Hello,

We supply teaching equipment to schools and universities, and we need a small humanoid robot for programming courses and student robot soccer. It should walk, turn, kick a ball, look around, push things with its arms, answer spoken commands and get up again after a fall. It needn't grasp anything. We expect to sell 500 a year and would like to pay about 9,000 euros each.

One teacher must be able to carry it, so it may weigh 22 kg at most and needs a secure hold, good for 200 N. It travels lying down, arms at its sides, in a case that measures 1,100 x 450 x 300 mm inside. It's used indoors in the dry, on carpet and artificial turf, and wears a team shirt.

Each arm has to hold 0.5 kg at its end in any position. Our walking software asks for up to 60 N m at a knee for a moment. Please plan on an average draw of 200 W for 1.15 hours on one charge. Our chargers are for 48 V packs (54.6 V, 3 A, 5.5 x 2.5 mm plug), and pupils should be able to change the pack without tools.

The vision courses are written for a stereo camera that we already buy: a bar 175 mm wide, 30 mm high and 33 mm deep, 160 g, with lenses 120 mm apart. It has to look forward from the head.

Whoever stands behind the robot must be able to cut its drives with the palm of a hand, without the computer going down. Our workshop must also be able to exchange a damaged leg without opening that leg's covers.

Kind regards

# The design

**What 22 kg does to a leg**

At the mass limit the robot weighs 216 N. In a deep squat the knee lies 191 mm from the hip, so one leg alone needs 216 x 0.191 = 41 N m, and each of two legs 21 N m. The brief's 60 N m is the peak. With all the weight on a toe 118 mm ahead of the ankle, the ankle needs 25 N m. On one leg the hip, 96 mm off centre, needs 21 N m in roll.

**Twenty-two joints, and no hands**

Six joints in a leg place and tilt the foot freely within their travel. Four in an arm are enough for pushing and getting up, and two in the neck aim the camera. Nothing has to be grasped, so each arm ends in a rubber ball. A waist would add a loaded joint that no task in the brief needs.

**One kind of drive for twenty joints**

Bought servos of 6 N m peak suit the neck, but give a tenth of what the knee needs. The limbs get their own drives: a frameless motor, planetary gears and a crossed-roller output bearing in one turned aluminium housing, with a driver board under its rear cover.

A single gear stage of 5:1 would ask 60 / 5 / 0.9 = 13.3 N m of the knee motor. Two stages at 25:1 ask 2.7 N m, from a stator 64 mm across with a 16 mm stack. Five times that stack would be 80 mm, wider than the 76 mm thigh.

The price aim decides how the drives vary. Six types share four fronts, five motors, three rear ends and two driver boards. At 10,000 drives a year their covers are worth die-casting.

**Hips that carry the leg from both ends**

The hip pitch drives are 59 mm long and sit back to back in a milled pelvis, 1.6 mm apart. Roll and yaw follow down the leg.

The pitch drive's 30 N m peak reaches the roll drive as tilt. That drive's 20 x 36 mm bearing is clamped by one M4 screw, which I estimate holds to 27 N m. A yoke hung on the output alone could therefore work loose. The yoke becomes a fork, with a second bearing about 64 mm in front: 30 / 0.064 = 469 N there. The yaw drive has no second bearing, and pitch and roll tilt it together with up to 46 N m. It gets a 30 x 46 mm bearing and three clamp screws, good for an estimated 71 N m.

**An ankle worked from the shank**

A drive on each ankle axis would be simple, but its 20 N m falls short of the 25 N m on the toe, and the drives' weight would sit at the end of the leg. Instead both drives sit in the shank and push the heel through rods. Crank and heel levers are both 44 mm, so in pitch the drives add up to 40 N m. In roll the rods work 18 mm either side of centre: 2 x 455 N x 0.018 m = 16 N m, against 8 N m with the weight on the sole's edge. The foot hangs on a steel cross with hardened shoulder screws in plain bushes.

**A metal box inside a soft-edged body**

Moulded covers could carry the trunk, but every repair would then take the structure apart. I use a box of 3 mm front and rear plates, 66 mm apart, on an 8 mm base. Braced side walls stop it racking fore and aft. The shoulder drives are bolted to 8 mm mounts at its top.

The carrying handle is screwed through the rear plate into those mounts. Each leg of it takes 100 N about 66 mm out, or 6.6 N m. Its hollow section, 14.5 mm outside and 9.4 mm inside, sees about 27 MPa, which glass-filled nylon bears easily. Two posts like its legs stand on the chest, screwed through the front plate into the same mounts.

In the head, the camera hangs under a bent aluminium bracket on the neck's fork. The front head shell is screwed to the same bracket and holds the rear one, so neither carries the camera. Six microphones listen through the crown, and a speaker sits in the chest.

**Cut, cast or moulded at 500 a year**

The moulded body covers are mostly PC-ABS with 2 mm walls; their curved shapes and repeat number suit moulds. The loaded limb frames are different: six shapes, each left and right, make twelve parts of 500 a year. Twelve casting dies would weigh on the price, so these are milled from 7075 aluminium. The trunk's front and rear plates and the foot plates are cut by laser. Of the limbs' own parts only the forearm's outer half is cast, because it is a hollow curved shell that also carries the elbow's load.

**Power, and cables past moving joints**

Thirteen lithium cells in series charge at 13 x 4.2 = 54.6 V, which suits the chargers. At 5 Ah the pack holds 240 Wh. The computer's supply branches off ahead of the motor switch, so the stop buttons cut only the drives.

Cables through the drives' centres would be tidy, but the arm's first sun gear is only 4.2 mm across and its cable 3.5 mm. Power and data therefore run outside the drives, from one to the next. At the hip they pass through a 7.5 mm conduit, looped behind the leg to leave slack for its swing.

**Building it, and taking a leg off**

Each drive is built on the bench. The pelvis takes its two drives, then come the base, front plate with electronics, side walls, shoulder beam with neck, rear plate and body shells. Head, legs and arms follow.

To remove a leg, the workshop prises off the hip's bonded ring, unplugs one connector in the open hub, and undoes five screws in front and six behind. The leg's covers stay shut.

**Check against the brief**

- **Mass:** met, 19.5 kg.
- **Case:** met, about 950 x 365 x 230 mm with straight limbs.
- **Arm load:** met. With the arm level, 0.5 kg at 375 mm is 1.8 N m, and the arm itself adds an estimated 1.6. The shoulder is rated at 4.5 N m.
- **Knee, 60 N m:** to be tested. The gears are sized for it; the frames' stress has yet to be worked out. The motor's air gap sees 67 kPa of shear (2.7 N m at 20 mm radius over 16 mm), which is high even for a moment. The maker's torque curve must cover it before release, or the stack must grow.
- **200 N hold:** not shown. The section of the handle's legs bears it, but each of them hangs on one M4 screw, pulled with at least 6.6 / 0.00725 = 910 N, and the nylon under its washer creeps. The clamping force left must be worked out, or a metal sleeve added.
- **1.15 hours at 200 W:** not safely met. A new pack gives 240 / 200 = 1.2 h, only 4% over on nominal figures. An aged pack will miss it: faded by only 5% it holds 228 Wh, and 200 x 1.15 = 230 Wh are needed. This stays open: it takes a larger pack, or the buyer's word that the time is meant for a new one.
- **Charger, tool-free pack change:** met. The shirt's hem is lifted and a thumb latch pressed.
- **Camera:** met in size: the head takes a bar of 175 x 30 x 33 mm, lenses forward. The buyer must still confirm the two M3 holes that hold it.
- **Palm stop:** met. The 30 mm head stands about 16 mm proud of the shirt. With a handle no further out than the head, a fall on the back could press it, and the drives would stay off until someone released it. The handle therefore stands 28 mm further out: on it and the pelvis, a flat floor passes about 6.5 mm clear of the head, and 72 mm stay free above the head for the palm. Lying on its back, the robot covers this stop, so a second one sits on the chest, in series. Two posts 80 mm apart stand 6 mm further out than its head; on them and the pelvis the floor passes about 3 mm clear, and the heel of a hand fits between, though not a man's whole palm of about 85 mm. Soft turf in a hard fall, or a roll over the left side with bent hips, can still bring the floor to a head, so the tests of falling and getting up must watch both. A head that gets pressed needs a higher guard.
- **Leg exchange:** met, but the ring must be bonded on again.
- **Indoor, dry use:** met. The drives' output bearings are sealed but the shells aren't. Trials on carpet and turf must show whether fan and ankle bushes need covers against grit.
- **Walking, turning, kicking, pushing, getting up, surviving falls, speech:** to be tested. The hip swings 171° forward and 126° back, and the knee bends 127°. To look around, the neck turns 58° each way.
- **Price:** not costed; quotes must be set against the 9,000 euros. Shared drive parts, bought neck servos, plain arm ends and few casting dies serve it.

Some points stay open. There are no brakes, so the robot sags when the drives are cut. Each driver board shorts its motor's windings when its supply goes, so that the joints give way slowly; a test must show that whoever pressed the stop can catch the robot by its handle; otherwise hips and knees need brakes. Standing on one leg takes up to 18 N m at the hip against 12 rated, so it must be kept short. Walking loads each hip about half the time, which heats it like 18 / √2 = 13 N m: the roll motor needs a longer stack or better cooling. One leg at full effort draws about 26 A before losses and the pack gives 40 A, so the controller must be programmed never to let both legs peak together. Software also has to keep the limbs off each other.

No robot may be released to a school before the test of the slower joints is passed.

design.py (build123d, millimetres) builds the pieces and their assembly, and ends with product, the parts list, where each made piece names the folder of its shop programs. Its other words: bodies: what moves as one, the first standing still; joins: how the copies of a body hold; joints: a tree, each at 0 in the pose drawn; loops: pins that close a linkage; couples: gears, screws, belts and cables; cables: drawn only; order: each copy with the way it comes from, and how far; show: about six seconds of the product at work; yearly: how many are made in a year; spec: the ratings, loads, sizes and flows of such a product; drives: what moves each axis; tools: tool points with their payload; balances: it walks, flies, swims or balances. Part 1 of 5:

FILE: design.py
"""The robot faces -y and +x is its left. Each link is drawn in its own frame, for the left side, with the limb hanging straight."""

import functools
import math
from bisect import bisect
from collections import defaultdict
from contextlib import contextmanager
from dataclasses import dataclass, replace
from itertools import accumulate

from build123d import *


# ---------------------------------------------------------------- axes (the trunk's origin lies between the hip pitch axes)
NECK_Y, NECK_Z, NECK_RISE = -5.5, 292, 33
SHOULDER_X, SHOULDER_Z, SHOULDER_DROP, SHOULDER_FORWARD = 145, 261.5, 13.5, 2.5
ARM_YAW_DROP, UPPER_ARM, FOREARM = 44.5, 121.5, 195
HIP_X, HIP_DROP, HIP_YAW_DROP, HIP_FORWARD = 96, 26, 48.5, 12
THIGH, KNEE_BACK, SHANK, ANKLE_HEIGHT = 117, 14, 245, 38

# The standing pose, and each joint's whole travel from the straight pose
POSE = {"neck yaw": 0, "neck pitch": -2, "shoulder pitch": 5, "shoulder roll": 7, "arm yaw": 13, "elbow": 28, "hip pitch": -6, "hip roll": -1.5, "hip yaw": 0, "knee": 12}
TRAVEL = {"neck yaw": (-58, 58), "neck pitch": (-20, 49), "shoulder pitch": (-190, 70), "shoulder roll": (-10, 180), "arm yaw": (-130, 130), "elbow": (0, 140),
          "hip pitch": (-171, 126), "hip roll": (-22, 89), "hip yaw": (-59, 59), "knee": (0, 127), "ankle pitch": (-50, 20), "ankle roll": (-20, 20)}

# ---------------------------------------------------------------- fasteners and fits
PITCH = {2: 0.4, 2.5: 0.45, 3: 0.5, 4: 0.7, 5: 0.8}
CLEARANCE = {2: 2.4, 2.5: 2.9, 3: 3.4, 4: 4.5, 5: 5.5}
HEAD = {2: 3.8, 2.5: 4.5, 3: 5.5, 4: 7, 5: 8.5}
TAPPING_D, TAPPING_PILOT, TAPPING_GRIP, LONGEST_CORE = 2.9, 2.3, 7.5, 22
DOWEL_D, DOWEL_LENGTH, SHORT_DOWEL, DOWEL_DEPTH = 3, 6, 5, 3
SUNK_HEAD, COUNTERSINK = 4.7, 5.6  # M2.5, ISO 14581: its cone runs out at 5.5
SOFT_PRESS = 0.16  # for a plastic part that gives: more than a moulding's sizes scatter
WASHER, THICK_WASHER = (4.3, 9, 0.8), (4.3, 12, 1.6)  # M4: ISO 7089, DIN 7349
ARM_CABLE, LEG_CABLE = 3.5, 5  # two power wires side by side, a CAN pair in their gussets, and a jacket of 0.45 or 0.5
WIRES = {ARM_CABLE: 1.3, LEG_CABLE: 2}  # over their thin FEP walls: 0.5 and 1.5 mm2
GROMMET_HOLE, GROMMET_LIP = 8, 11
PRESS, K5, SLIP, BOND, LEAD = 0.02, 0.006, 0.04, 0.2, 0.4  # on the diameter; lead-in chamfer
WALL, DRAFT, SEAM, HAIRLINE = 2, 1.5, 0.5, 0.1  # shells, the gap between two that turn, and half of the one between two halves
WELL_D, WELL_WALL, WELL_FLOOR, BOSS_D = 6.2, 1.3, 2, 6
SEAM_RIB, SEAM_LAP = 1.3, 2.5  # ribs across a seam: thickness, and reach past the parting

# ---------------------------------------------------------------- joint drives: the output face is z = 0, the body lies below it
PILOT_HEIGHT, NOSE_HEIGHT, END_TURNS = 1.5, 1.2, 3
PILOT_RECESS, PILOT_STOCK = PILOT_HEIGHT + 0.3, 0.4  # in the link; what a casting leaves on its wall
RETAINER_T, RETAINER_NIP, BEARING_RIB = 2.4, 0.15, 1.5  # the retainer meets the bearing's ring the nip before the housing, which is more than their widths scatter
HEXAGON_PLAY = 0.1  # of the carrier in the flange, across the flats; retaining compound fills it
JOURNAL_D, SHAFT_BORE, SUN_HUB = 6, 3, 10
STEM_D, STEM_TOP, STEM_WAY, STEM_BUSH = 1.5, 1.8, 1.9, 2
OUTPUT_MAGNET, ROTOR_TRACK, MAGNET_FACE = (5, 1.4), (18, 24), 1.7  # diameter and height; the ring's two diameters; how far both stand behind the end plate
RING_PIN_GRIP, PAD_CLEAR, SOCKET_RELIEF = 1.5, 0.2, 0.8
RIM_SCREWS, RIM_SCREW_LENGTH, RIM_THREAD = (30, 150, 270), 12, 4.7  # they draw flange and carrier together close to a large bearing's ring
PINNED_CORNERS, SPRING_PIN_LENGTH, SPRING_PIN_GRIP, COVER_PIN_DEPTH, PINNED_THREAD = (45, 225), 10, 3, 5.2, 12  # hollow pins round two of the cover's screws
INPUT_BEARING, ROTOR_BEARING, WAVE_WASHER = (10, 15, 3), (6, 10, 3), (8.2, 9.8, 0.9)  # 6700, MR106; the washer as fitted
GEAR_WALL, GEAR_BOSS, CARRIER_T, STAGE_GAP = 1, 2.6, 1.6, 1.4
END_PLATE_T, PLATE_BOSS, BOARD_T, BOARD_POST, COVER_WALL, COVER_HEIGHT = 3.5, 1, 1.6, 3.5, 1.3, 11.2
SOCKET, SOCKET_X, SOCKET_INSET, PLUG, PLUG_STROKE = (11, 7, 6), 5.6, 3, (10.6, 5, 5.6), 3  # in and out lie side by side
SOCKET_PINS, POWER_HOLE = (3.7, 4), 2  # a socket's two power pins, from its mouth; the plated holes for them and for the battery's wires
CORNERS = (45, 135, 225, 315)
SIX = (0, 60, 120, 180, 240, 300)


@dataclass(frozen=True)
class Drive:
    name: str
    front: str  # drives of one front share bearing, retainer, flange and gearing
    motor: str  # of one motor, also its shaft
    family: str  # of one family, end plate and cover
    d: float
    front_d: float
    bearing: tuple  # crossed rollers: bore, outside, width
    flange_d: float
    flange_t: float
    circle: float  # the output's bolt circle
    screw: float
    pilot: float
    hexagon: float
    clamp_screw: float  # draws flange and planet carrier together over the bearing
    clamp_circle: float  # of three such screws; 0 for one on the axis
    carrier_boss: float  # how far the carrier's solid disc reaches into the bearing
    tip: tuple  # the rotor shaft in the sun gear: diameter, across its flats, length
    nose_d: float
    mount_circle: float
    mount_angles: tuple
    retainer_circle: float
    retainer_angles: tuple
    gear_d: float
    gear_length: float
    module: float
    ring_teeth: int  # both stages run in one ring
    suns: tuple  # teeth of the first and the second; four planets run round a sun of 20 or more, else three
    stator_d: float
    stator_bore: float
    stack: float
    cover_circle: float
    cover_screw: float
    board: str
    board_d: float
    board_circle: float
    rated: float  # N m at the joint
    peak: float
    speed: float  # degrees a second
    collar: tuple = None  # a mounting flange round the housing: diameter, front, back
    spring_pin: tuple = None  # ISO 13337, for which the family's cover and end plate have holes: diameter, wall
    pinned: bool = False  # it can carry a limb by its back: two spring pins key cover and end plate to the housing, and keep it shut

    face = property(lambda s: -s.flange_t - 1.5)
    lid = property(lambda s: s.face + NOSE_HEIGHT * (not s.nose_d))
    mouth = property(lambda s: s.face - RETAINER_T - RETAINER_NIP)
    ratio = property(lambda s: round((1 + s.ring_teeth / s.suns[0]) * (1 + s.ring_teeth / s.suns[1])))
    tooth_widths = property(lambda s: [share * (s.gear_length - GEAR_WALL - CARRIER_T - STAGE_GAP - 0.4) for share in (0.3, 0.7)])
    clamp_seat = property(lambda s: -1 - s.clamp_screw if s.clamp_circle else PILOT_HEIGHT - 0.2 - s.clamp_screw - THICK_WASHER[2])
    gear_front = property(lambda s: s.face - s.bearing[2])
    stub = property(lambda s: (0 if s.clamp_circle else s.clamp_seat) - 0.5 - s.gear_front)
    gear_back = property(lambda s: s.gear_front - s.gear_length)
    core_front = property(lambda s: s.gear_back - END_TURNS)
    core_back = property(lambda s: s.core_front - s.stack)
    plate_front = property(lambda s: s.core_back - END_TURNS)
    rim = property(lambda s: s.plate_front - 1.5)
    plate_back = property(lambda s: s.plate_front - END_PLATE_T)
    board_front = property(lambda s: s.plate_back - BOARD_POST)
    socket_y = property(lambda s: SOCKET_INSET - s.board_d / 2)
    back = property(lambda s: s.plate_back - COVER_HEIGHT)
    scallop = property(lambda s: s.cover_screw + 0.2)
    rotor_bore = property(lambda s: s.stator_bore - 8)


# Tooth root and flank at peak torque, MPa: arm 350 and 1420, leg 290 and 1290, hip roll 500 and 1830, knee 390 and 1530; the gears are case-hardened
# Static tilting limit of the output bearings, N m: 42 for 20 x 36, 85 for 30 x 46, 140 for 40 x 56
# The clamps of their inner rings stay shut to 27 (one M4 at 5 kN), 71 (three M3 at 3 kN) and 140 (three M4 at 4.5 kN)
ARM = Drive("Arm", "Arm", "Arm", "Arm", d=50, front_d=50, bearing=(20, 36, 8), flange_d=34, flange_t=6, circle=28, screw=3, pilot=16, hexagon=9, clamp_screw=4,
            clamp_circle=0, carrier_boss=2, tip=(7, 4.5, 2.8), spring_pin=(3.5, 0.35), pinned=True,
            nose_d=38, mount_circle=44, mount_angles=CORNERS, retainer_circle=43.6, retainer_angles=(0, 90, 180, 270), gear_d=36, gear_length=11, module=0.35, ring_teeth=84, suns=(12, 24),
            stator_d=38, stator_bore=25, stack=8, cover_circle=44.5, cover_screw=2.5, board="Small", board_d=45, board_circle=31, rated=4.5, peak=14, speed=1030)
LEG = replace(ARM, name="Leg", front="Leg", motor="Leg", family="Leg", d=56, front_d=56, flange_d=38, nose_d=41, mount_circle=49, mount_angles=SIX, retainer_circle=49, retainer_angles=(30, 150, 270),
              gear_d=41, gear_length=13, module=0.4, stator_d=43, stator_bore=26, stack=10, cover_circle=49.5, cover_screw=3, rated=8, peak=20, spring_pin=(4.5, 0.5), pinned=False)
HIP_ROLL = replace(LEG, name="Hip roll", motor="Hip roll", stack=15, rated=12, peak=35, speed=740)
HIP_YAW = replace(LEG, name="Hip yaw", front="Hip yaw", front_d=59, bearing=(30, 46, 8), nose_d=0, mount_angles=(), retainer_circle=52.5, retainer_angles=SIX,
                  clamp_screw=3, clamp_circle=23, carrier_boss=3.5, pinned=True)  # hip pitch and roll both tilt its bearing
HIP_PITCH = Drive("Hip pitch", "Large", "Hip pitch", "Large", d=74, front_d=72.5, bearing=(40, 56, 8), flange_d=45, flange_t=7, circle=34, screw=4, pilot=20, hexagon=12, clamp_screw=4,
                  clamp_circle=31, carrier_boss=3.5, tip=(8, 5.5, 5.5),
                  nose_d=60, mount_circle=81, mount_angles=SIX, retainer_circle=66, retainer_angles=SIX, gear_d=62, gear_length=14, module=0.6, ring_teeth=80, suns=(20, 20),
                  stator_d=64, stator_bore=40, stack=8, cover_circle=69, cover_screw=2.5, board="Large", board_d=68, board_circle=53, rated=12, peak=30, speed=410, collar=(88, -13, -20))
KNEE = replace(HIP_PITCH, name="Knee", motor="Knee", stack=16, rated=20, peak=60, speed=715)
DRIVES, FRONTS, MOTOR_SIZES, FAMILIES = (ARM, LEG, HIP_ROLL, HIP_YAW, HIP_PITCH, KNEE), (ARM, LEG, HIP_YAW, HIP_PITCH), (ARM, LEG, HIP_ROLL, HIP_PITCH, KNEE), (ARM, LEG, HIP_PITCH)
MOUNT_T, MOUNT_GRIP = 5.5, 2.3  # a wall that a drive's front is screwed to, and its metal under the screws' heads

# Neck servos
SERVO_D, SERVO_LENGTH, SERVO_HORN_D, SERVO_HORN_T, SERVO_CIRCLE, SERVO_MOUNT, SERVO_PILOT = 44, 41, 26, 5.5, 19, 36, 10
NECK_BEARING = (10, 19, 5)  # 6800

# ---------------------------------------------------------------- trunk. Rows: place along the body, two edges across, two edges in depth, fullness, parting
BELLY_Z, BELLY_HEIGHT = 73.5, 6.7
CHEST = [(80.5, -81, 81, -60, 54, 5, 0), (140, -87, 87, -63, 57, 5, 0), (200, -94, 94, -66, 59, 4.6, 0), (220, -98.5, 98.5, -67, 59, 4.3, 0), (238, -103.5, 103.5, -67, 59, 4, 0),
         (265, -104.5, 104.5, -63, 56, 3.7, 0), (286, -103.5, 103.5, -56, 51, 3.4, 0), (298, -95, 95, -47, 44, 3, 0), (305, -79, 79, -37, 36, 2.7, 0), (311, -54, 54, -22, 22, 2.4, 0),
         (312.5, -34, 34, -13, 13, 2.2, 0)]
CHEST_FACETS, FACET_SLOPE = [(70, 44, -57), (234, 52, -64), (320, 40, -47)], 0.3  # height, the flat front's half width and its depth
GRILLE_Z, GRILLE = 281, (21, 5)
COLLAR_D, COLLAR_HOLE, COLLAR_TOP, COLLAR_TILT = 103, 86, 311, 11
SHOULDER_WAY = 39.5
JERSEY_T = 1
JERSEY = [(69, -85, 85, -63, 57, 5, 0), (82, -94, 94, -65, 59, 4.4, 0), (115, -102, 102, -66, 61, 3.9, 0), (165, -106, 106, -68, 62, 3.9, 0), (190, -105, 105, -69, 63, 4.1, 0),
          (235, -109, 109, -70, 63, 4, 0), (265, -109, 109, -66, 60, 3.7, 0), (286, -107, 107, -60, 55, 3.4, 0), (299.3, -98, 98, -50, 47, 3, 0), (306, -81, 81, -39, 38, 2.7, 0),
          (311.8, -55, 55, -23, 23, 2.4, 0), (313.4, -35, 35, -14, 14, 2.2, 0)]
NECKLINE, BACK_SCOOP, ARMHOLE_D = (294, 124), (268, 130), 58  # centre height and diameter

# The frame and what it carries
PLATE_T, FRAME_HALF, BASE_T, BASE_HALF, BASE_SCREWS = 3, 33, 8, 73, (-65, 0, 65)
BASE_Z = BELLY_Z + 7
FRAME_OUTLINE = [(73, BASE_Z), (78, 114), (78, 228), (56, 250), (56, 286)]
SIDE_WALL_X, SIDE_WALL_T, SIDE_WALL_Z, SIDE_WALL_SCREWS, BRACE = 74, 6, (108, 213), (113, 160.5, 208), 7
FRAME_DOWELS = [(x, BASE_Z + BASE_T / 2) for x in (-32, 32)]
PITCH_FACE, SHOULDER_MOUNT_T, SHOULDER_MOUNT_Z, MOUNT_SCREWS, DECK_SCREWS, DECK_T = 107, 8, 232, (240, 274), (-8, 8), 5
MOUNT_X, DECK_Z = PITCH_FACE + ARM.back - SHOULDER_MOUNT_T / 2, NECK_Z - SERVO_HORN_T
CHEST_SCREWS = [(s * x, z) for x, z in ((54.5, 112), (67, 220)) for s in (-1, 1)]
BACK_SCREWS = [(x, z) for x in (-67, 67) for z in (130, 200)]
BELLY_SCREWS = [(x, y) for x in (-40, 40) for y in (-14, 14)]
COLLAR_CIRCLE, COLLAR_ANGLES = 94.5, (32, 148, 210, 330)
BATTERY, BATTERY_Y, BATTERY_PLUG, THUMB_PAD, THUMB_ROOM = (114, 84, 70), -28, (26, 9, 12), (24, 14, 2), (32, 16)
BATTERY_Z = BASE_Z + BASE_T
GUIDE_T, GUIDE_SCREWS = 1.5, [(x, y) for x in (-67.5, 67.5) for y in (-14, 14)]
POWER_BOARD, POWER_Z, INTERFACE_BOARD, INTERFACE_Z = (100, 66), 130, (100, 48), 200
OUTLET_X, OUTLET_Z, SIGNAL_ROW, LINK_PLUG = 30.5, 32, 19, (-42, -2)  # the boards' plugs, from their centres
POWER_PLUGS = {"Neck": (-13, 27), "Stop button": (-2, 27), "Computer": (10, 27), "Charger": (-15, -27), "Power button": (-4, -27), "Interface": (11, -27)}
COMPUTER, COMPUTER_Z, MODULE_TOP = (84, 62), 195, 9
SINK, SINK_Y, SINK_BASE, FIN, FIN_PITCH, FIN_COUNT = (60, 41, 17), 1.5, 3, 1.2, 4, 15
SINK_SCREWS, SINK_COLLAR, SINK_CORNER = [(x, SINK_Y + y) for x in (-26.5, 26.5) for y in (-16.5, 16.5)], (4, 1.5), (16, 20)  # the collars' diameter and height; the room among the fins
FAN, FAN_Z, FAN_POST, FAN_SCREWS = (40, 10), MODULE_TOP + SINK[2], 6, [(x, y) for x in (-16, 16) for y in (-16, 16)]  # a 40 mm fan's holes lie 32 apart
STANDOFF, STANDOFF_D, BOARD_INSET = 8, 4.2, 4
SPEAKER, SPEAKER_Z, SPEAKER_SCREWS = (36, 11, 20), 272, 44
HANDLE_REACH, HANDLE_BAR, HANDLE_LEG, HANDLE_FLOOR = 106, (17, 8), 14.5, 4
CHEST_POST_REACH = 92  # handle and chest posts keep the floor off the two stops
PANEL_Z, BUTTONS, POWER_X, NETWORK_X, JACK_X, LIGHT_X = 243, (-36, -24, -12), 0, 16.5, 33.5, -56
STOP_AT, CHEST_STOP_Z, STOP_NECK, STOP_DEPTH, MUSHROOM, STOP_ROOM = (52, 178), 253, (16, 1), 19.5, (30, 24), 22  # thread and pitch; the head's diameter and height; its hole in the rear plate
VENT, VENT_Z, VENT_PITCH, VENT_COUNT = (3, 36), 200, 7, 11
CONDUIT_HOLES, CONDUIT_BEND, CONDUIT_GRIP, CONDUIT_TURN = (56, 42), 10, 7, 80
LEAD_HOLES, LEAD_HOLE_D, CABLE_NOTCH, ARM_LEAD, ARM_LEAD_FLOOR = (51, -43), 12, (74, 98), (83, 226), 45

# Pelvis
HIP_FACE, PELVIS_HALF, PELVIS_R, PELVIS_CHEEK, PELVIS_TOP, PELVIS_DEPTH = 60, 40, 45, 12, 48, 30
POST, POST_HOLE, POST_SCREWS, POST_DOWELS = (60, 46), 24, [(x, y) for x in (-21, 21) for y in (-14, 14)], [(-21, 0), (21, 0)]
TIE_POST, TIE_POST_ANGLES = (4.2, 6.9, 6), (180, 240)  # sleeves on each drive's two top screws, to which its leads are tied
PELVIS_COVER, PELVIS_BEVEL, PELVIS_WEB, PELVIS_SCREWS = (39.5, 48, 51.5), (10, 9), (-27, -12), [(-12, 42.5), (12, 42.5)]  # half width, radius, top

# ---------------------------------------------------------------- neck and head (origin on the neck's pitch axis)
NECK_R, NECK_HALF, NECK_FOOT = 24.5, 23, 30
FORK_HALF, FORK_R, FORK_TOP, FORK_LIP, FORK_SCREWS = 32, 25, 36, 14, [(16, -10), (16, 14)]
HEAD_SPLIT, FACE_Y = -12, -58
HEAD_FRONT = [(-58, -91, 91, 42, 140, 2.9), (-56, -92.5, 92.5, 38.5, 142.5, 2.85), (-50, -94, 94, 33.5, 146, 2.75), (-36, -95.3, 95.3, 28.5, 150, 2.65), (-12, -96.5, 96.5, 26, 152, 2.6)]
HEAD_BACK = [(-12, -96.5, 96.5, 26, 152, 2.6), (10, -95, 95, 27.5, 150.5, 2.6), (30, -88, 88, 33, 145, 2.55), (46, -74, 74, 43, 135, 2.5), (57, -53, 53, 57, 122, 2.4), (62, -22, 22, 76, 103, 2.2)]
FACE, FACE_T = (-90, 90, 43, 139, 2.9), 1.5
CAMERA, CAMERA_Z, CAMERA_LEAD, LENS_SPAN, LENS_D = (175, 33, 30), 92, (16, 88), 120, 20
HEAD_SCREWS, HEAD_POST_Y = [(x, z) for x in (-58, 58) for z in (62, 121)], -20
BRACKET_T, BRACKET_HALF, BRACKET_SCREWS, CAMERA_SCREWS = 2.5, 36, [(x, z) for x in (-26, 26) for z in (52, 68)], [(-29, -42), (29, -42)]
MIC_D, MIC_Y, MIC_STANDOFF, MIC_SCREWS, MIC_SLOT = 54, -24, 30, [(0, -46), (-17, -34), (17, -34)], (34, 3)
MIC_CIRCLE, MIC_INLET, MIC_PORT, MIC_DUCT, DUCT_BASE, DUCT_SQUEEZE = 44, 0.5, 1.5, (1.8, 6), (32, 53, 1.5), 0.4
EAR_D, EAR_Y, EAR_Z, EAR_X = 40, 14, 89, 97.5

# ---------------------------------------------------------------- arm (origins on the roll axis, the yaw output and the elbow)
SHOULDER_R, SHOULDER_FRONT, SHOULDER_REAR, SHOULDER_BORE, SHOULDER_HUB, SHOULDER_CAP_T, HUB_GRIP = 32, -28.5, 26, 54, 41, 7, 4.5
SHOULDER_YOKE = [(-44.5, -30.5, 30.5, -30.5, 30.5, 2, 0), (-38, -32, 32, -32.5, 30.5, (2, 2.5), 0), (-26, -35, 35, -36, 30.5, (2, 3.8), 0), (-10, -38, 38, -37, 30.5, (2, 5.5), 0), (36, -38, 38, -37, 30.5, (2, 6), 0)]
SHOULDER_YOKE_R, SHOULDER_YOKE_FLOOR, SHOULDER_YOKE_FACE, SHOULDER_YOKE_HORN = 34, -37, -37, -22
SHOULDER_RING, SHOULDER_POCKET, RING_T, RIB_T = (54, 46), 41, 3, 1.6
RING_STEP, RING_SCREW, RIM_CIRCLE, SHOULDER_HOLE = (1.7, 0.8), (0, 22.8), 43.6, (-15, -13.5)
UPPER_ARM_SKIN = [(0.5, -30.5, 30.5, -30.5, 30.5, 2, 0), (45, -31, 31, -31, 31, 2.1, 0), (60, -29.5, 30.5, -30.5, 31, 2.3, 0), (74, -22, 28, -27, 30.5, (3.4, 3), 0), (86, -15.5, 24.5, -23.5, 30.2, (6.5, 4.2), 0),
                  (96, -13, 22.5, -22, 29.6, (9, 5), 0), (110, -12, 21.5, -21, 29.6, (9, 5), 0)]
ELBOW_R, ELBOW_BLEND, ELBOW_FACE, REAR_PLATE_T = 29, 3.5, 29.5, 6
ARM_SPINE, ARM_SCREWS, ELBOW_SCREWS, ARM_LEAD_Y, ARM_LEAD_Z = (12, 26), [(-7.5, -69), (3, -84)], (45, 225), 29.7, -52
ARM_NECK, ARM_NECK_X = (-6, 16), 27  # where the spine runs into the elbow drive's wall
CAP_SCREWS, CAP_LEAD, POST_FLOOR, PLUG_BAY = (225, 315), (5.8, -23), 1.4, (48, 6.2, 12)  # the bay's diameter, drop and depth
FOREARM_SKIN = [(8, -14, 22, -30, 36.2, (6.5, 4), 0), (20, -9.5, 26, -30, 36.2, (6.5, 4), 0), (30, -6.8, 26, -30, 35.6, (6, 3.2), 0), (42, -9.5, 24, -28, 30.5, (3.4, 2.8), 0), (58, -13.5, 22.5, -24.5, 25, 2.3, 0),
                (75, -17.5, 21, -22, 22, 2.1, 0), (112, -18, 18, -18, 18, 2, 0), (145, -16.3, 16.3, -16.3, 16.3, 2, 0), (166, -16, 16, -16, 16, 2, 0)]
FOREARM_WALL, FOREARM_TOP, FOREARM_SCREWS, FOREARM_EAR, EAR_FLOOR, EAR_RECESS = 2.5, 23.6, [(4, -54), (0, -105), (0, -155)], 36.5, 3.5, 36
FOREARM_RIBS, FOREARM_BOSS, FOREARM_THREAD = (2, 9.5, 17), 6.4, 7.5
BALL_R, BALL_SOCKET, SPIGOT_D, SPIGOT_LENGTH = 23.5, 14, 26, 10

# ---------------------------------------------------------------- leg (origins on the roll axis, the yaw output, the knee and the ankle)
HIP_R, HIP_FRONT, HIP_REAR, HIP_BORE, HIP_HUB, HIP_LOBE_CIRCLE, HIP_LOBES, HIP_DOWELS = 35.5, -35, 27.5, 65, 46, 63.6, (25, 155, 235, 305), (0, 180)
ZERO_SCREW, ZERO_LOBE = (-33.3, -11), 200  # the seat of the screw below the hub, on whose head the jig that zeroes hip pitch bears; the lobe for its thread
HATCH, HATCH_AT, HATCH_Z, HATCH_SKIRT = (13, 20), (3, 6), 34, (1.3, 2.5)
CONDUIT_D, CONDUIT_ROOT, CONDUIT_CLIP_T = 7.5, 6.3, 0.8
HIP_YOKE = [(-48.5, -38, 38, -50, 36, (2.6, 2), -12), (-40, -38, 38, -51.5, 42, (3.3, 2.15), -12), (-28, -38, 38, -53.5, 43, (4.2, 3), -12), (-10, -38, 38, -54, 43, (5, 4.6), -12),
            (32, -38, 38, -54, 43, (5.5, 5.5), -12)]
HIP_YOKE_R, HIP_YOKE_FLOOR, HIP_YOKE_GAP, HIP_YOKE_ROOT, HIP_YOKE_POCKET = 29, -39, (-37.3, 35), 5, (54, 50)
HIP_RING, HIP_RING_Y, IDLER, IDLER_Y, IDLER_CIRCLE, IDLER_PILOT = (50, 40), -51.5, (35, 44, 5), -38, 24, 17  # bearing 6707
BEZEL_BORE, BEZEL_T, BEZEL_LIP, BEZEL_LIP_D, BEZEL_HOLE = 32.5, 1.8, 1, IDLER[1] - 0.6, (1.5, 18)
LEG_LEAD_Y, LEG_WAY_LEAN, LEG_SOCKET, LEG_SOCKET_DEPTH, LEG_PLUG_WAY = -44.7, 6, (17, 6.4), 26, (14.2, 29)  # the slot for the leg's socket, and its throat's length and end
TRUNNION_SLOT = (6.4, 11.3)  # its width, and the height of its round end's centre
THIGH_SKIN = [(0.5, -38, 38, -38, 38, 2, 0), (35, -38, 38.5, -37.5, 37.5, 2.1, 0), (58, -39, 41, -37, 37, 2.8, 0), (72, -39, 44, -36.5, 37, 4, 0), (80, -38.5, 48.5, -36.5, 37, 5.2, 0), (90, -37.5, 56, -36.3, 37, 6.8, 0),
              (100, -36.5, 61, -36, 37, 7.7, 0), (109, -35.7, 63, -36, 37, 8, 0), (117, -35.5, 63.5, -36, 37, 8, 0)]
KNEE_FACE, KNEE_RING, SHANK_LEAD = -37, (45, 10), (39.3, 0, -54)
THIGH_INNER_SCREWS, THIGH_OUTER_SCREWS, THIGH_HORN, HORN_SCREW = [(-29, -90), (26, -70)], [(-11, -72), (33, -70)], (-22, -15.5), (-26, -43)
KNEE_PLATE_R, KNEE_PLATE_T, KNEE_GRIP, KNEE_PLATE_SCREWS = 36, 6, 3.6, [(-35.5, -58), (-35.5, -78), (-35.5, -98), (0, -56)]
ANKLE_DRIVES = {"upper": (1, 0, -90, 155), "lower": (-1, -4, -150, 95)}  # the side that it faces, y, z, its rod's length
ANKLE_CLOCKING = {"upper": 60, "lower": -120}  # both drives' sockets face the groove between them, which no rod or crank sweeps
ANKLE_FACE, CRANK_T, LEVER, LEVER_RISE, HEEL_BALL_X, CRANK_TRAVEL = 30, 6, 44, 11, 18, [-54, 36]  # the travel gives the full pitch together with the full roll
KNEE_DOWELS, TIE_HOLE = [(-18, -56), (-35.5, -88)], (10, -68)
SHANK_FRONT, SHANK_TOP, SHANK_HALF, FORK_GAP, FORK_OUT, FORK_EYE = -40, -51, 28, 12.5, 19, 10.5
SHANK_SIDE = [(SHANK_FRONT, SHANK_TOP), (SHANK_FRONT, -160), (-31, -180), (-12, -212), (-FORK_EYE, -SHANK), (FORK_EYE, -SHANK), (FORK_EYE, -170), (-18, -165), (-18, -70), (6, -66), (6, SHANK_TOP)]
GUARD = [(-214, -20.5, 20.5, -21, -8, 3.5, -13), (-195, -24, 24, -34, -14, 3.5, -23.5), (-178, -27, 27, -45, -24, 3.5, -34), (-158, -30, 30, -52, -30, 3.5, -40.6), (-105, -35, 35, -54.5, -30, 3.5, -40.6),
         (-62, -37.5, 37.5, -57, -30, 3.5, -41), (-44, -38, 38, -58, -30, 3.5, -43), (-30, -35, 35, -58.5, -35, 3.5, -46.5), (-17, -28.5, 28.5, -58.5, -40, 3.5, -48.5), (-7, -18, 18, -58, -45, 3.5, -49.5)]
GUARD_CREASE, GUARD_LEAN = (-57.8, -52), 2.5  # where the flat over the knee starts, and how far it leans back
GUARD_SCREWS, GUARD_RESTS, GUARD_GRIP = [(-14, SHANK_FRONT, -56), (14, SHANK_FRONT, -56), (0, -25, -186)], [(0, -100), (0, -140)], 2.5
SIDE_COVER_SCREWS, SIDE_COVER_T = [(-35.5, -114), (-35.5, -134)], 1.5
PIVOT_D, PIVOT_SHOULDER, PIVOT_THREAD, PIVOT_HEAD = 6, 12, (4, 5), (10, 4.5)  # hardened shoulder screws
PIVOT_BUSH, BUSH_FLANGE, CROSS_HALF, CROSS_T = (8, 7), (12, 1), 11.45, 12  # 900 N on a bush is 25 MPa, a tenth of what it bears
ROD_D, ROD_THREAD, ROD_END, ROD_END_BALL, ROD_START = 9, 12, (17, 5, 30), (11, 12), 20  # rod end M5: head, its width, length; its ball and the ball's width
SOLE_T, FOOT_PLATE_T, WELT_Z = 6, 5, -20
SHOE = [(-80, -37, 37, -40, -2, 2.6, -20), (-66, -37.5, 37.5, -40, 0, 2.65, -20), (-48, -37.5, 37.5, -40, 6, 2.9, -20), (-15, -35.5, 35.5, -40, 17, 3.6, -20), (16, -36, 36, -40, 19, 4.8, -20), (31, -36, 36, -40, 19, 5, -20)]
SHOE_OPENING, TONGUE_SLIT = [(24.5, -58), (27, -12), (28.5, 50), (15, 61)], (1.6, 9)
FOOT_DOWELS = [(0, 0), (0, 29)]
FOOT_SCREWS, SHOE_SCREWS = [(x, y) for x in (-10, 10) for _, y in FOOT_DOWELS], [(x * s, y) for x, y in ((16, -80), (26, -28), (27, 16)) for s in (-1, 1)]


# ================================================================ features
WAYS = {"+X": (1, 0, 0), "-X": (-1, 0, 0), "+Y": (0, 1, 0), "-Y": (0, -1, 0), "+Z": (0, 0, 1), "-Z": (0, 0, -1)}
LIMB = Plane((0, 0, 0), x_dir=(0, 0, -1), z_dir=(1, 0, 0))  # rows: distance down, y, x
UPRIGHT = Plane((0, 0, 0), x_dir=(0, 0, 1), z_dir=(0, 1, 0))  # rows: z, x, y
LENGTHWISE = Plane((0, 0, 0), x_dir=(0, 1, 0), z_dir=(0, 0, 1))  # rows: y, -x, z


def polar(d, angles, centre=(0, 0)):
    return [(centre[0] + d / 2 * math.cos(math.radians(a)), centre[1] + d / 2 * math.sin(math.radians(a))) for a in angles]


def spots(way, level, points=((0, 0),)):
    """Places on the plane square to way at that coordinate, each with its z along way and its y upward (rearward on level planes). Points are the two other coordinates."""
    z, up = Vector(WAYS[way]), Vector(0, 1, 0) if way[1] == "Z" else Vector(0, 0, 1)
    origin = {"X": lambda a, b: (level, a, b), "Y": lambda a, b: (a, level, b), "Z": lambda a, b: (a, b, level)}[way[1]]
    return [Location(Plane(origin(*p), x_dir=up.cross(z), z_dir=z)) for p in points]


def spot(way, level, a=0, b=0):
    return spots(way, level, [(a, b)])[0]


def around(place, d, angles, z=0):
    """A bolt circle on a place."""
    return [place * Pos(x, y, z) for x, y in polar(d, angles)]


def spun(profile):
    """The solid of revolution of (r, z) points about z."""
    return Solid.revolve(Face(Wire.make_polygon([(r, 0, z) for r, z in profile])), 360, Axis.Z)


def chamfered(profile):
    """(r, z) points from (r, z) and (r, z, chamfer) corners."""
    points = []
    for before, here, after in zip(profile[-1:] + profile[:-1], profile, profile[1:] + profile[:1]):
        corner = Vector(*here[:2])
        points += [tuple(corner + (Vector(*p[:2]) - corner).normalized() * here[2])[:2] for p in (before, after)] if len(here) > 2 else [here]
    return points


def turn(profile):
    """Revolves a half section about z."""
    with BuildSketch(Plane.XZ) as half:
        Polygon(*chamfered(profile), align=None)
    revolve(half.sketch, Axis.Z)


def pin(d, low, high, draft=0):
    """A round body, d across at low; draft widens it toward high."""
    return spun([(0, low), (d / 2, low), (d / 2 + abs(high - low) * math.tan(math.radians(draft)), high), (0, high)])


def stand(solid, places):
    add([place * solid for place in places])


def cut(solid, places=(Location(),)):
    add([place * solid for place in places], mode=Mode.SUBTRACT)


def span(x, y, z):
    """A box between pairs of coordinates."""
    return Solid.make_box(*(abs(b - a) for a, b in (x, y, z)), Plane((min(x), min(y), min(z))))


def block(x, y, z, mode=Mode.ADD):
    add(span(x, y, z), mode=mode)


def bore(places, d, depth, lead=0, above=0):
    """A plain hole below each place, with a lead-in chamfer or running on above it."""
    mouth = [(d / 2, -lead), (d / 2 + lead, 0)] if lead else [(d / 2, above)]
    cut(spun([(0, -depth), (d / 2, -depth), *mouth, (0, above)]), places)


def tapped(places, m, depth, through=False):
    """A tapped hole at its major diameter; a blind one has the tap drill's run-out and point below."""
    core, end = (m - PITCH[m]) / 2, -depth - 2 * PITCH[m]
    tail = [(0, -depth)] if through else [(0, end - core * math.tan(math.radians(20))), (core, end), (core, -depth)]
    cut(spun([*tail, (m / 2, -depth), (m / 2, 0), (0, 0)]), places)


def counterbored(places, m, below, above, head=None):
    """A screw's seat at each place: the clearance hole below it and room for the head above."""
    hole, head = CLEARANCE[m] / 2, (head or HEAD[m]) / 2 + 0.2
    cut(spun([(0, -below), (hole, -below), (hole, 0), (head, 0), (head, above), (0, above)]), places)


def output_seat(drive, place, grip, above=0, head=None, dowel=None, recess=PILOT_RECESS):
    """A link's side of an output flange: pilot, bolt circle and dowel hole. grip: the metal under the screws' heads; above: the room over them."""
    bore([place * Rot(180, 0, 0)], drive.pilot + SLIP, recess, LEAD)
    seats = around(place, drive.circle, SIX, grip)
    counterbored(seats, drive.screw, grip, above, head) if above else bore(seats, CLEARANCE[drive.screw], grip)
    bore(around(place * Rot(0, 180, 0), drive.circle, [90]), DOWEL_D + PRESS, dowel or grip + above)


def front_mount(drive, place):
    """The holes of a wall that a drive's front is screwed to: its nose is the pilot, and the bore steps in where the screws' heads come near."""
    face, throat = place * Pos(0, 0, drive.face) * Rot(180, 0, 0), drive.mount_circle - 8
    bore([face], drive.nose_d + SLIP, MOUNT_T if drive.nose_d <= throat else NOSE_HEIGHT + 0.3, LEAD)
    bore([face], min(throat, drive.nose_d), MOUNT_T)
    counterbored(around(place, drive.mount_circle, drive.mount_angles, drive.face + MOUNT_GRIP), 3, MOUNT_GRIP, MOUNT_T - MOUNT_GRIP)


def prism(sketch, axis, low, high, mode=Mode.ADD, taper=0):
    """Extrudes a sketch between two coordinates. Its x and y are (y, z) for "X", (x, z) for "Y" and (x, y) for "Z"."""
    plane, way = {"X": (Plane.YZ.offset(low), 1), "Y": (Plane.XZ.offset(-low), -1), "Z": (Plane.XY.offset(low), 1)}[axis]
    return extrude(plane.location * sketch, way * (high - low), dir=plane.z_dir, mode=mode, taper=taper)


def both_sides(points):
    """A symmetric outline from its right half."""
    return points + [(-x, y) for x, y in reversed(points)]


def corner_holes(size, centre=0):
    return [(x * (size[0] / 2 - BOARD_INSET), centre + y * (size[1] / 2 - BOARD_INSET)) for x in (-1, 1) for y in (-1, 1)]


def right_hand(part):
    with BuildPart() as other:
        add(part)
        mirror(about=Plane.YZ, mode=Mode.REPLACE)
    return other.part


def wells(places, skin, reach=90):
    """Hollow posts from a shell's wall down to each place, with a recessed screw in each."""
    add([solid for p in places for solid in (p * pin(WELL_D + 2 * WELL_WALL, 0, reach, 0.6) & skin).solids()])
    top = WELL_D / 2 + reach * math.tan(math.radians(0.6))
    cut(spun([(0, -1), (1.7, -1), (1.7, WELL_FLOOR), (WELL_D / 2, WELL_FLOOR), (top, reach), (0, reach)]), places)


def bosses(places, skin, depth=LONGEST_CORE, reach=70):
    """Bosses for tapping screws, from each place back to a shell's wall, and cored down to it."""
    add([solid for p in places for solid in (p * pin(BOSS_D, 0, -reach, 0.6) & skin).solids()])
    add([solid for p in places for solid in (p * pin(TAPPING_PILOT, 0, -depth, -0.5) & Pos(Plane(p).z_dir * WALL / 2) * skin).solids()], mode=Mode.SUBTRACT)


def seam_ribs(skin, side, way, rays, width=3):
    """Ribs on a shell's wall whose bevelled tips reach past the parting and lie behind the other half's wall. The halves' ribs alternate, so that the seam can step neither way.
    way: from the parting into this half. rays: (point on the parting, direction to the wall)."""
    level = lambda z, outer: Wire.make_polygon([(x, y * (SEAM_RIB / 2 + z / 110), z) for x, y in ((outer, -1), (width + z / 110, -1), (width + z / 110, 1), (outer, 1))])
    rib, tip, into = Solid.make_loft([level(0, -WALL), level(45, -WALL)]), Solid.make_loft([level(-SEAM_LAP, 0.5), level(0, HAIRLINE)]), Vector(WAYS[way])
    for start, toward in rays:
        point, normal = max(skin(WALL, side).find_intersection_points(Axis(Vector(start) + into * 0.3, toward)), key=lambda hit: hit[0].dot(Vector(toward)))
        place = Plane(point - into * (0.3 - HAIRLINE), x_dir=into * normal.dot(into) - normal, z_dir=into).location
        add([place * tip, *(place * rib & skin(WALL / 2, side)).solids()])


# ================================================================ sculpted bodies
def section(x, y0, y1, z0, z1, n, mid, slope=0, side=0):
    """The outline across X at x: y0 to y1 wide at height mid, z0 to z1 high. n: 2 an ellipse, 6 nearly square; (above, below) if they differ."""
    y, half, edges = (y0 + y1) / 2, (y1 - y0) / 2, []
    for high, power in zip((z1 - mid, z0 - mid), n if isinstance(n, tuple) else (n, n)):
        lean = min(slope * abs(high), 0.6 * half)
        turns = [k * math.pi / 400 for k in range(401)]
        rise = [abs(math.sin(t)) ** (2 / power) if 0 < k < 400 else 0 for k, t in enumerate(turns)]
        across = [math.copysign(abs(math.cos(t)) ** (2 / power), math.cos(t)) if k != 200 else 0 for k, t in enumerate(turns)]
        fine = [Vector(x, y + (half - lean * r) * a, mid + high * r) for a, r in zip(across, rise)]
        run = [0, *accumulate((b - a).length for a, b in zip(fine, fine[1:]))]
        stops = [(bisect(run, s := run[-1] * k / 16) - 1, s) for k in range(1, 16)]
        points = [fine[0], *(fine[i] + (fine[i + 1] - fine[i]) * ((s - run[i]) / (run[i + 1] - run[i])) for i, s in stops), fine[-1]]
        ways = [Vector(0, -lean, way * high).normalized() * (run[-1] / 16) for way in (1, -1)]
        edges.append(Edge.make_spline(points, ways, parameters=list(range(17)), scale=False))
    return Wire([edges[side < 0], Edge.make_line((x, y0, mid), (x, y1, mid))] if side else edges)


def even(rows, count):
    """Rows at even steps, on curves that pass through the given ones and never overshoot them."""
    flat = [(*r[:5], *(r[5] if isinstance(r[5], tuple) else (r[5], r[5])), r[6]) for r in rows]
    steps = [math.hypot(b[0] - a[0], max(abs(v - u) for u, v in zip(a[1:5], b[1:5]))) for a, b in zip(flat, flat[1:])]
    rates = [[(v - u) / h for u, v in zip(a, b)] for a, b, h in zip(flat, flat[1:], steps)]
    slopes = [rates[0], *([2 * p * q / (p + q) if p * q > 0 else 0 for p, q in zip(a, b)] for a, b in zip(rates, rates[1:])), rates[-1]]
    out = []
    for i in range(count):
        s, k = i * sum(steps) / (count - 1), 0
        while k < len(steps) - 1 and s > steps[k]:
            s, k = s - steps[k], k + 1
        t, h = s / steps[k], steps[k]
        r = [(1 + 2 * t) * (1 - t) ** 2 * a + t * (1 - t) ** 2 * h * p + t * t * (3 - 2 * t) * b + t * t * (t - 1) * h * q for a, b, p, q in zip(flat[k], flat[k + 1], slopes[k], slopes[k + 1])]
        out.append((*r[:5], (r[5], r[6]), r[7]))
    return out


def laid(rows, wall=0.0, ends=(0, 0), count=18):
    """The rows of a body, or of the room a wall inside it. ends: how far each end is drawn in (a closed end) or out (an open one), in walls."""
    rows = even([(*r[:6], r[6] if len(r) > 6 else (r[3] + r[4]) / 2) for r in rows], count)
    out = []
    for k, r in enumerate(rows):
        a, b = rows[max(k - 1, 0)], rows[min(k + 1, count - 1)]
        slopes = [(b[i] - a[i]) / (b[0] - a[0]) * (-1 if i % 2 else 1) for i in range(1, 5)]
        gentle = min(slopes, key=abs) if min(slopes) * max(slopes) > 0 else 0
        shift = gentle / math.hypot(1, gentle) * (0 < k < count - 1 or ends[k > 0] > 0)
        x = r[0] + wall * (shift or {0: ends[0], count - 1: -ends[1]}.get(k, 0))
        out.append((x, *(r[i] + wall * (math.hypot(1, s) - s * shift) * (1 if i % 2 else -1) for i, s in enumerate(slopes, 1)), *r[5:]))
    return out


def rounded_disc(d, low, high, radius, draft=DRAFT):
    """A drafted disc, d across at low, with a rounded edge at high."""
    disc = pin(d, low, high, -draft)
    return disc.fillet(radius, [e for e in disc.edges().filter_by(GeomType.CIRCLE) if abs(e.arc_center.Z - high) < 1e-6])


def blended(barrel, hub, radius):
    """Two bodies joined by a fillet."""
    whole = barrel.fuse(hub)
    return whole.fillet(radius, new_edges(barrel, hub, combined=whole))


def body(rows, at, wall=0.0, side=0, ends=(-0.5, -0.5), draft=DRAFT, barrels=(), count=18):
    """A smooth solid through rows. side 1 or -1 gives what lies above or below the parting; a room reaches 0.5 past it. barrels: ends (0, -1) closed by a half turn about Z."""
    rows = [(*r[:6], r[6] - side * wall / 4) for r in laid(rows, wall, ends, count)]
    slope = math.tan(math.radians(draft))
    solid = Solid.make_loft([section(*r, slope, side) for r in rows])
    for end in barrels:
        x, y0, y1 = rows[end][:3]
        face = Face(section(*rows[end], slope, side)).split(Plane((x, (y0 + y1) / 2, 0), z_dir=(0, 1 if end == 0 else -1, 0)))
        solid = solid.fuse(Solid.revolve(face, 180, Axis((x, (y0 + y1) / 2, 0), (0, 0, 1))), tol=1e-4)
    return at.location * solid.solid()

# ================================================================ joint drives
def housing_profile(v):
    ring, gear, seat, r, front = (v.bearing[1] - PRESS / 2) / 2, (v.gear_d + SLIP) / 2, (v.stator_d + SLIP) / 2, v.d / 2, v.front_d / 2
    rib, shoulder = min(v.bearing[1] / 2 - 1.5, v.gear_d / 2 - 1.5), v.gear_front - BEARING_RIB
    head = [(front, shoulder, 0.8), (r, shoulder)] if front > r else []
    collar = [(front, v.collar[1]), (v.collar[0] / 2, v.collar[1], 0.8), (v.collar[0] / 2, v.collar[2], 0.8), (r, v.collar[2])] if v.collar else []
    return [(ring, v.mouth, LEAD), (front, v.mouth, 0.3), *head, *collar, (r, v.rim, 0.5), (seat, v.rim, LEAD), (seat, v.core_front),
            (gear, v.core_front, LEAD), (gear, shoulder), (rib, shoulder), (rib, v.gear_front), (ring, v.gear_front)]


def ring_pin_seats(v):
    """Where two cross pins stand in the ring gear's keyways."""
    level = (v.gear_front + v.gear_back) / 2 - 2
    return [spot("+X", v.gear_d / 2, 0, level), spot("-X", -v.gear_d / 2, 0, level)]


def make_housing(v):
    """The bearing goes in from the front, gear set and stator from the back, each against its shoulder."""
    with BuildPart() as housing:
        turn(housing_profile(v))
        if v.collar:
            bore(spots("+Z", v.collar[1], polar(v.mount_circle, v.mount_angles)), CLEARANCE[4], v.collar[1] - v.collar[2])
        elif v.mount_angles:
            tapped(spots("+Z", v.mouth, polar(v.mount_circle, v.mount_angles)), 3, 6.5)
        tapped(spots("+Z", v.mouth, polar(v.retainer_circle, v.retainer_angles)), 2.5, 6.5 if v.nose_d else 5.2)
        tapped(spots("-Z", v.rim, polar(v.cover_circle, CORNERS)), v.cover_screw, PINNED_THREAD if v.pinned else 8)
        if v.pinned:
            bore(spots("-Z", v.rim, polar(v.cover_circle, PINNED_CORNERS)), v.spring_pin[0], SPRING_PIN_GRIP)
        bore(ring_pin_seats(v), DOWEL_D - PRESS / 2, 1, above=v.d / 2)
    return housing.part


def retainer_profile(v):
    ring, lip, r, top, back = (v.bearing[1] + PRESS) / 2, v.bearing[1] / 2 - 1.5, v.front_d / 2, v.face + NOSE_HEIGHT, v.face - RETAINER_T
    nose = [(v.nose_d / 2, top, 0.3), (v.nose_d / 2, v.face)] if v.nose_d else []
    return [(lip, top), *nose, (r, v.lid, 0.3), (r, back, 0.3), (ring, back, 0.3), (ring, v.face), (lip, v.face)]


def retainer_seats(v):
    return spots("+Z", v.lid, polar(v.retainer_circle, v.retainer_angles))


def retainer_passes(v):
    """Where the mounting screws pass through the retainer."""
    return [] if v.collar else spots("+Z", v.lid, polar(v.mount_circle, v.mount_angles))


def make_retainer(v):
    """It centres on the output bearing's outer ring and clamps it to the housing's rib."""
    with BuildPart() as retainer:
        turn(retainer_profile(v))
        bore(retainer_seats(v), CLEARANCE[2.5], RETAINER_T + NOSE_HEIGHT)
        cut(pin(CLEARANCE[2.5], (CLEARANCE[2.5] - COUNTERSINK) / 2, NOSE_HEIGHT + 0.1, 45), retainer_seats(v))  # the countersink, which may also nick the nose
        if retainer_passes(v):
            bore(retainer_passes(v), CLEARANCE[3], RETAINER_T)
    return retainer.part


def flange_profile(v):
    hole, hub, shoulder, end = v.hexagon / 2, (v.bearing[0] + PRESS / 2) / 2, v.bearing[0] / 2 + 1.5, v.gear_front + v.carrier_boss + 0.2
    recess = THICK_WASHER[1] / 2 + 0.2
    mouth = [(hole, PILOT_HEIGHT)] if v.clamp_circle else [(hole, v.clamp_seat), (recess, v.clamp_seat), (recess, PILOT_HEIGHT)]
    return [*mouth, (v.pilot / 2, PILOT_HEIGHT, 0.3), (v.pilot / 2, 0), (v.flange_d / 2, 0, LEAD), (v.flange_d / 2, -v.flange_t, 0.3), (shoulder, -v.flange_t),
            (shoulder, v.face), (hub, v.face), (hub, end, LEAD), (hole, end)]


def rim_seats(v, level):
    return spots("+Z", level, polar(v.clamp_circle, RIM_SCREWS))


def make_flange(v):
    """The output: its hub is pressed into the bearing, and the planet carrier's hexagon drives it."""
    with BuildPart() as flange:
        turn(flange_profile(v))
        with BuildSketch():
            RegularPolygon(v.hexagon / 2, 6, major_radius=False)
        extrude(amount=20, both=True, mode=Mode.SUBTRACT)
        tapped(spots("+Z", 0, polar(v.circle, SIX)), v.screw, v.flange_t + (2 if v.collar else 0), through=v.bearing[0] < v.circle - v.screw)
        if v.clamp_circle:
            counterbored(rim_seats(v, v.clamp_seat), v.clamp_screw, v.clamp_seat - v.gear_front, -v.clamp_seat)
        seat = (DOWEL_D - PRESS / 2) / 2
        cut(spun([(0, -5), (1.4, -4.5), (1.4, -DOWEL_DEPTH - 0.5), (seat, -DOWEL_DEPTH - 0.5), (seat, 0), (0, 0)]), spots("+Z", 0, polar(v.circle, [90])))
    return flange.part


def shaft_tip(v):
    return v.gear_back - GEAR_BOSS + v.tip[2]


def shaft_profile(v):
    journal, shoulder, hub, hole = (JOURNAL_D + K5) / 2, JOURNAL_D / 2 + 0.7, (v.rotor_bore - SLIP) / 2, SHAFT_BORE / 2
    tip, seat, rear, tail = shaft_tip(v), v.gear_back - GEAR_BOSS, v.plate_front + PLATE_BOSS, v.plate_back - 0.2
    return [(hole, tip), (v.tip[0] / 2, tip, 0.3), (v.tip[0] / 2, seat), (SUN_HUB / 2 + 0.7, seat), (SUN_HUB / 2 + 0.7, v.core_front), (hub, v.core_front, LEAD), (hub, v.core_back),
            (hub + 1, v.core_back), (hub + 1, v.core_back - 1), (shoulder, v.core_back - 1), (shoulder, rear), (journal, rear), (journal, tail, 0.3), (hole, tail)]


def make_rotor_shaft(v):
    """Hollow, for the stem that takes the output's angle back to the board; two flats drive the sun gear."""
    with BuildPart() as shaft:
        turn(shaft_profile(v))
        for side in (-1, 1):
            block((-5, 5), (side * v.tip[1] / 2, side * 5), (shaft_tip(v) - v.tip[2], shaft_tip(v)), Mode.SUBTRACT)
    return shaft.part


def end_plate_profile(v):
    """Drawn with its back at z = 0."""
    seat, front, top = (ROTOR_BEARING[1] + PRESS / 2) / 2, END_PLATE_T, END_PLATE_T + PLATE_BOSS
    floor = top - ROTOR_BEARING[2] - WAVE_WASHER[2]
    return [(seat, top, 0.3), (seat + 2, top), (seat + 2, front), (v.stator_d / 2, front, 0.3), (v.stator_d / 2, 2), (v.d / 2, 2, 0.3), (v.d / 2, 0, 0.3), (seat - 0.8, 0), (seat - 0.8, floor), (seat, floor)]


def end_plate_holes(v):
    """(place, diameter) for the cover's screws, and the spring pins round two of them."""
    return [(spot("+Z", 2, *at), v.spring_pin[0] if v.spring_pin and a in PINNED_CORNERS else CLEARANCE[v.cover_screw]) for a, at in zip(CORNERS, polar(v.cover_circle, CORNERS))]


def make_end_plate(v):
    """The rotor's rear bearing slides in it, against a wave washer; it also carries the board."""
    with BuildPart() as plate:
        turn(end_plate_profile(v))
        for place, d in end_plate_holes(v):
            bore([place], d, 2)
        tapped(spots("-Z", 0, polar(v.board_circle, (0, 180))), 2, END_PLATE_T, through=True)
        bore(spots("-Z", 0, polar(v.board_circle, [90])), 3.4, END_PLATE_T)  # the motor's leads
    return plate.part


def cover_room(v, wall=COVER_WALL):
    return rounded_disc(v.d - 2 * wall, 0, wall - COVER_HEIGHT, 1.9 - wall, 3)


def cover_seats(v):
    return [Rot(0, 0, a) * Pos(v.cover_circle / 2, 0) for a in CORNERS]


def cover_recesses(v):
    """A scallop for each screw's head, and the notch for both bus sockets and their plugs."""
    with BuildSketch(Plane.XY.offset(v.scallop - COVER_HEIGHT)) as scallop:
        with Locations((3, 0)):
            SlotCenterToCenter(6, HEAD[v.cover_screw] + 0.4)
    with BuildSketch(Plane.XY.offset(-1 - BOARD_POST)) as notch:
        with Locations((0, v.socket_y + SOCKET[1] + 0.3)):
            RectangleRounded(2 * SOCKET_X + SOCKET[0] + 0.3, 20, 1, align=(Align.CENTER, Align.MAX))
    scallop, notch = (extrude(s.sketch, -depth, taper=-3, mode=Mode.PRIVATE).solid() for s, depth in ((scallop, 4), (notch, 10)))
    return [notch, *(seat * scallop for seat in cover_seats(v))]


def cover_pin_holes(v):
    return spots("+Z", 0, polar(v.cover_circle, PINNED_CORNERS))


def make_drive_cover(v, as_cast=False):
    """A die-cast cup with four sunk screws; its rim is z = 0."""
    head, h, seats = HEAD[v.cover_screw] / 2 + 0.2, COVER_HEIGHT, cover_seats(v)
    with BuildPart() as cover:
        add(rounded_disc(v.d, 0, -h, 1.2, 1))
        cut(cover_room(v))
        add([(seat * pin(2 * head + 1.8, 0, -h + 0.5, 3) & cover_room(v, 0.6)).solid() for seat in seats])
        add(cover_recesses(v), mode=Mode.SUBTRACT)
        cut(pin(CLEARANCE[v.cover_screw] - 0.2, -h, 0, 1), seats)
        if v.spring_pin and not as_cast:
            bore(cover_pin_holes(v), v.spring_pin[0], COVER_PIN_DEPTH)
    return cover.part


def back_seats(v, place, angles=CORNERS):
    """The cover's screws, on the plane of a drive's back and facing away from it."""
    return [seat * Rot(180, 0, 0) for seat in around(place, v.cover_circle, angles, v.back)]


def back_pads(v, seats, hole=None, clear=0, play=0.2):
    """Pads that stand in the cover's scallops and locate the drive."""
    stand(pin(HEAD[v.cover_screw] + 0.4 - play, clear - v.scallop, 1), seats)
    bore(seats, hole or CLEARANCE[v.cover_screw], v.scallop, above=REAR_PLATE_T)


def back_mount(v, place):
    """A frame's side of a drive's back. It bears on the cover's bare face; four close pads key it there, and a shallow pocket clears the bus sockets and their plugs."""
    with BuildSketch(Plane.XY.offset(v.back)) as pocket, Locations((0, v.socket_y + (SOCKET[1] - PLUG[1]) / 2 + 0.5)):
        RectangleRounded(2 * SOCKET_X + SOCKET[0] + 2.2, SOCKET[1] + PLUG[1] + 3, 2.6)
    cut(extrude(pocket.sketch, -SOCKET_RELIEF, mode=Mode.PRIVATE), [place])
    back_pads(v, back_seats(v, place), clear=PAD_CLEAR, play=0.1)


def driver_outline(v):
    with BuildSketch() as outline:
        Circle(v.board_d / 2)
        with Locations(polar(v.cover_circle, CORNERS)):
            Circle(4.2, mode=Mode.SUBTRACT)
    return outline.sketch


def make_driver_board(v):
    """The power side is up; both encoders lie on the underside."""
    with BuildPart() as board:
        extrude(driver_outline(v), BOARD_T)
        bore(spots("+Z", BOARD_T, polar(v.board_circle, (0, 180))), 2.2, BOARD_T)
        bore(spots("+Z", BOARD_T, [(a * SOCKET_X + b * SOCKET_PINS[0], v.socket_y + SOCKET_PINS[1]) for a in (-1, 1) for b in (-1, 1)]), POWER_HOLE, BOARD_T)
    return board.part


# ---------------------------------------------------------------- their bought parts
def make_ring(inner, outer, width, lead=0):
    with BuildPart() as ring:
        edge = (lead,) if lead else ()
        turn([(inner / 2, 0), (outer / 2, 0, *edge), (outer / 2, width, *edge), (inner / 2, width)])
    return ring.part


def make_race(size, outer, plain):
    """One ring of a bearing (bore, outside, width), standing on z = 0."""
    inner, outside, width = size
    split, ridge = (inner + (outside - inner) * 0.36) / 2 + 0.1 * outer, (outside - inner) / 8
    edge, half = (outside if outer else inner) / 2, width / 6 + 0.03 * outer
    if plain:
        return make_ring(*sorted((2 * split, 2 * edge)), width)
    with BuildPart() as ring:
        turn([(edge, 0), (split, 0), (split, width / 2 - half), (split + ridge, width / 2 - half), (split + ridge, width / 2 + half), (split, width / 2 + half), (split, width), (edge, width)])
    return ring.part


def make_gear_case(v):
    """The gear set's ring gear, with two keyways; a boss on its back wall takes the input bearing. The output bearing's face is z = 0."""
    seat, ring, back = (INPUT_BEARING[1] - PRESS / 2) / 2, v.module * v.ring_teeth / 2, -v.gear_length
    end, pin_level = back - GEAR_BOSS, ring_pin_seats(v)[0].position.Z - v.gear_front
    with BuildPart() as case:
        turn([(ring, -BEARING_RIB), (v.gear_d / 2, -BEARING_RIB, LEAD), (v.gear_d / 2, back), (seat + 1.5, back), (seat + 1.5, end), (seat, end), (seat, end + INPUT_BEARING[2]),
              (seat - 0.7, end + INPUT_BEARING[2]), (seat - 0.7, back + GEAR_WALL), (ring, back + GEAR_WALL)])
        with BuildSketch() as keyway:
            Polygon(*both_sides([(DOWEL_D / 2 + 0.6, -BEARING_RIB), (DOWEL_D / 2 + 0.01, -BEARING_RIB - 1), (DOWEL_D / 2 + 0.01, pin_level - DOWEL_D / 2 - 0.5)]), align=None)
        for side in (-1, 1):
            prism(keyway.sketch, "X", side * (v.gear_d / 2 - RING_PIN_GRIP - 0.2), side * v.gear_d / 2, Mode.SUBTRACT)
    return case.part


def carrier_threads(v):
    """Places and depth of the tapped holes for the screws that clamp the output bearing."""
    return (rim_seats(v, v.carrier_boss), RIM_THREAD) if v.clamp_circle else (spots("+Z", v.stub), 1.6 * v.clamp_screw)


def make_carrier(v):
    """The output carrier, a thick disc that centres in the bearing and clamps its inner ring, with the second stage; behind it the first stage's carrier and planets."""
    second = -CARRIER_T - 0.2
    first = second - v.tooth_widths[1] - STAGE_GAP
    orbits = [v.module * (v.ring_teeth + sun) / 2 for sun in v.suns]
    plate, boss = max(orbits[1] / 2 + 3, v.bearing[0] / 2 + 1.5), (v.bearing[0] - SLIP) / 2
    with BuildPart() as carrier:
        turn([(0, v.carrier_boss), (boss, v.carrier_boss, LEAD), (boss, 0), (v.bearing[0] / 2 + 1.5, 0), (v.bearing[0] / 2 + 1.5, -0.3), (plate + 0.1, -0.3), (plate + 0.1, -CARRIER_T), (0, -CARRIER_T)])
        add(pin(orbits[1] + 5, first + 0.2, first + STAGE_GAP - 0.2))
        add(pin(v.module * v.suns[1], first + 0.2, second))
        for sun, orbit, width, top in zip(v.suns, orbits, v.tooth_widths, (first, second)):
            places = spots("+Z", 0, polar(orbit, range(0, 360, 90 if sun >= 20 else 120)))
            stand(pin(v.module * ((v.ring_teeth - sun) / 2 - 1), top - width, top), places)
            stand(pin(3, top - width - 0.3 * (top == second), top + 0.3), places)
        with BuildSketch():
            RegularPolygon((v.hexagon - HEXAGON_PLAY) / 2, 6, major_radius=False)
        extrude(amount=v.stub)
        holes, depth = carrier_threads(v)
        bore(holes, v.clamp_screw, depth)
        bore(spots("-Z", -CARRIER_T), STEM_D - PRESS / 2, CARRIER_T + STEM_TOP)
        bore(spots("+Z", -CARRIER_T), STEM_WAY, v.gear_length)
    return carrier.part


def make_sun(v):
    """The first sun, on a hub that runs in the input bearing and takes the rotor shaft's flats."""
    end, low, r = -v.gear_length - GEAR_BOSS, GEAR_WALL + 0.1 - v.gear_length, v.module * v.suns[0] / 2
    top = low + 0.1 + v.tooth_widths[0]
    with BuildPart() as sun:
        turn([(STEM_WAY / 2, top), (r, top), (r, low), ((SUN_HUB - PRESS) / 2, low), ((SUN_HUB - PRESS) / 2, end), (STEM_WAY / 2, end)])
        with BuildSketch(Plane.XY.offset(end)):
            Circle((v.tip[0] + SLIP) / 2)
            Rectangle(SUN_HUB, v.tip[1] + SLIP, mode=Mode.INTERSECT)
        extrude(amount=v.tip[2] + 0.1, mode=Mode.SUBTRACT)
    return sun.part
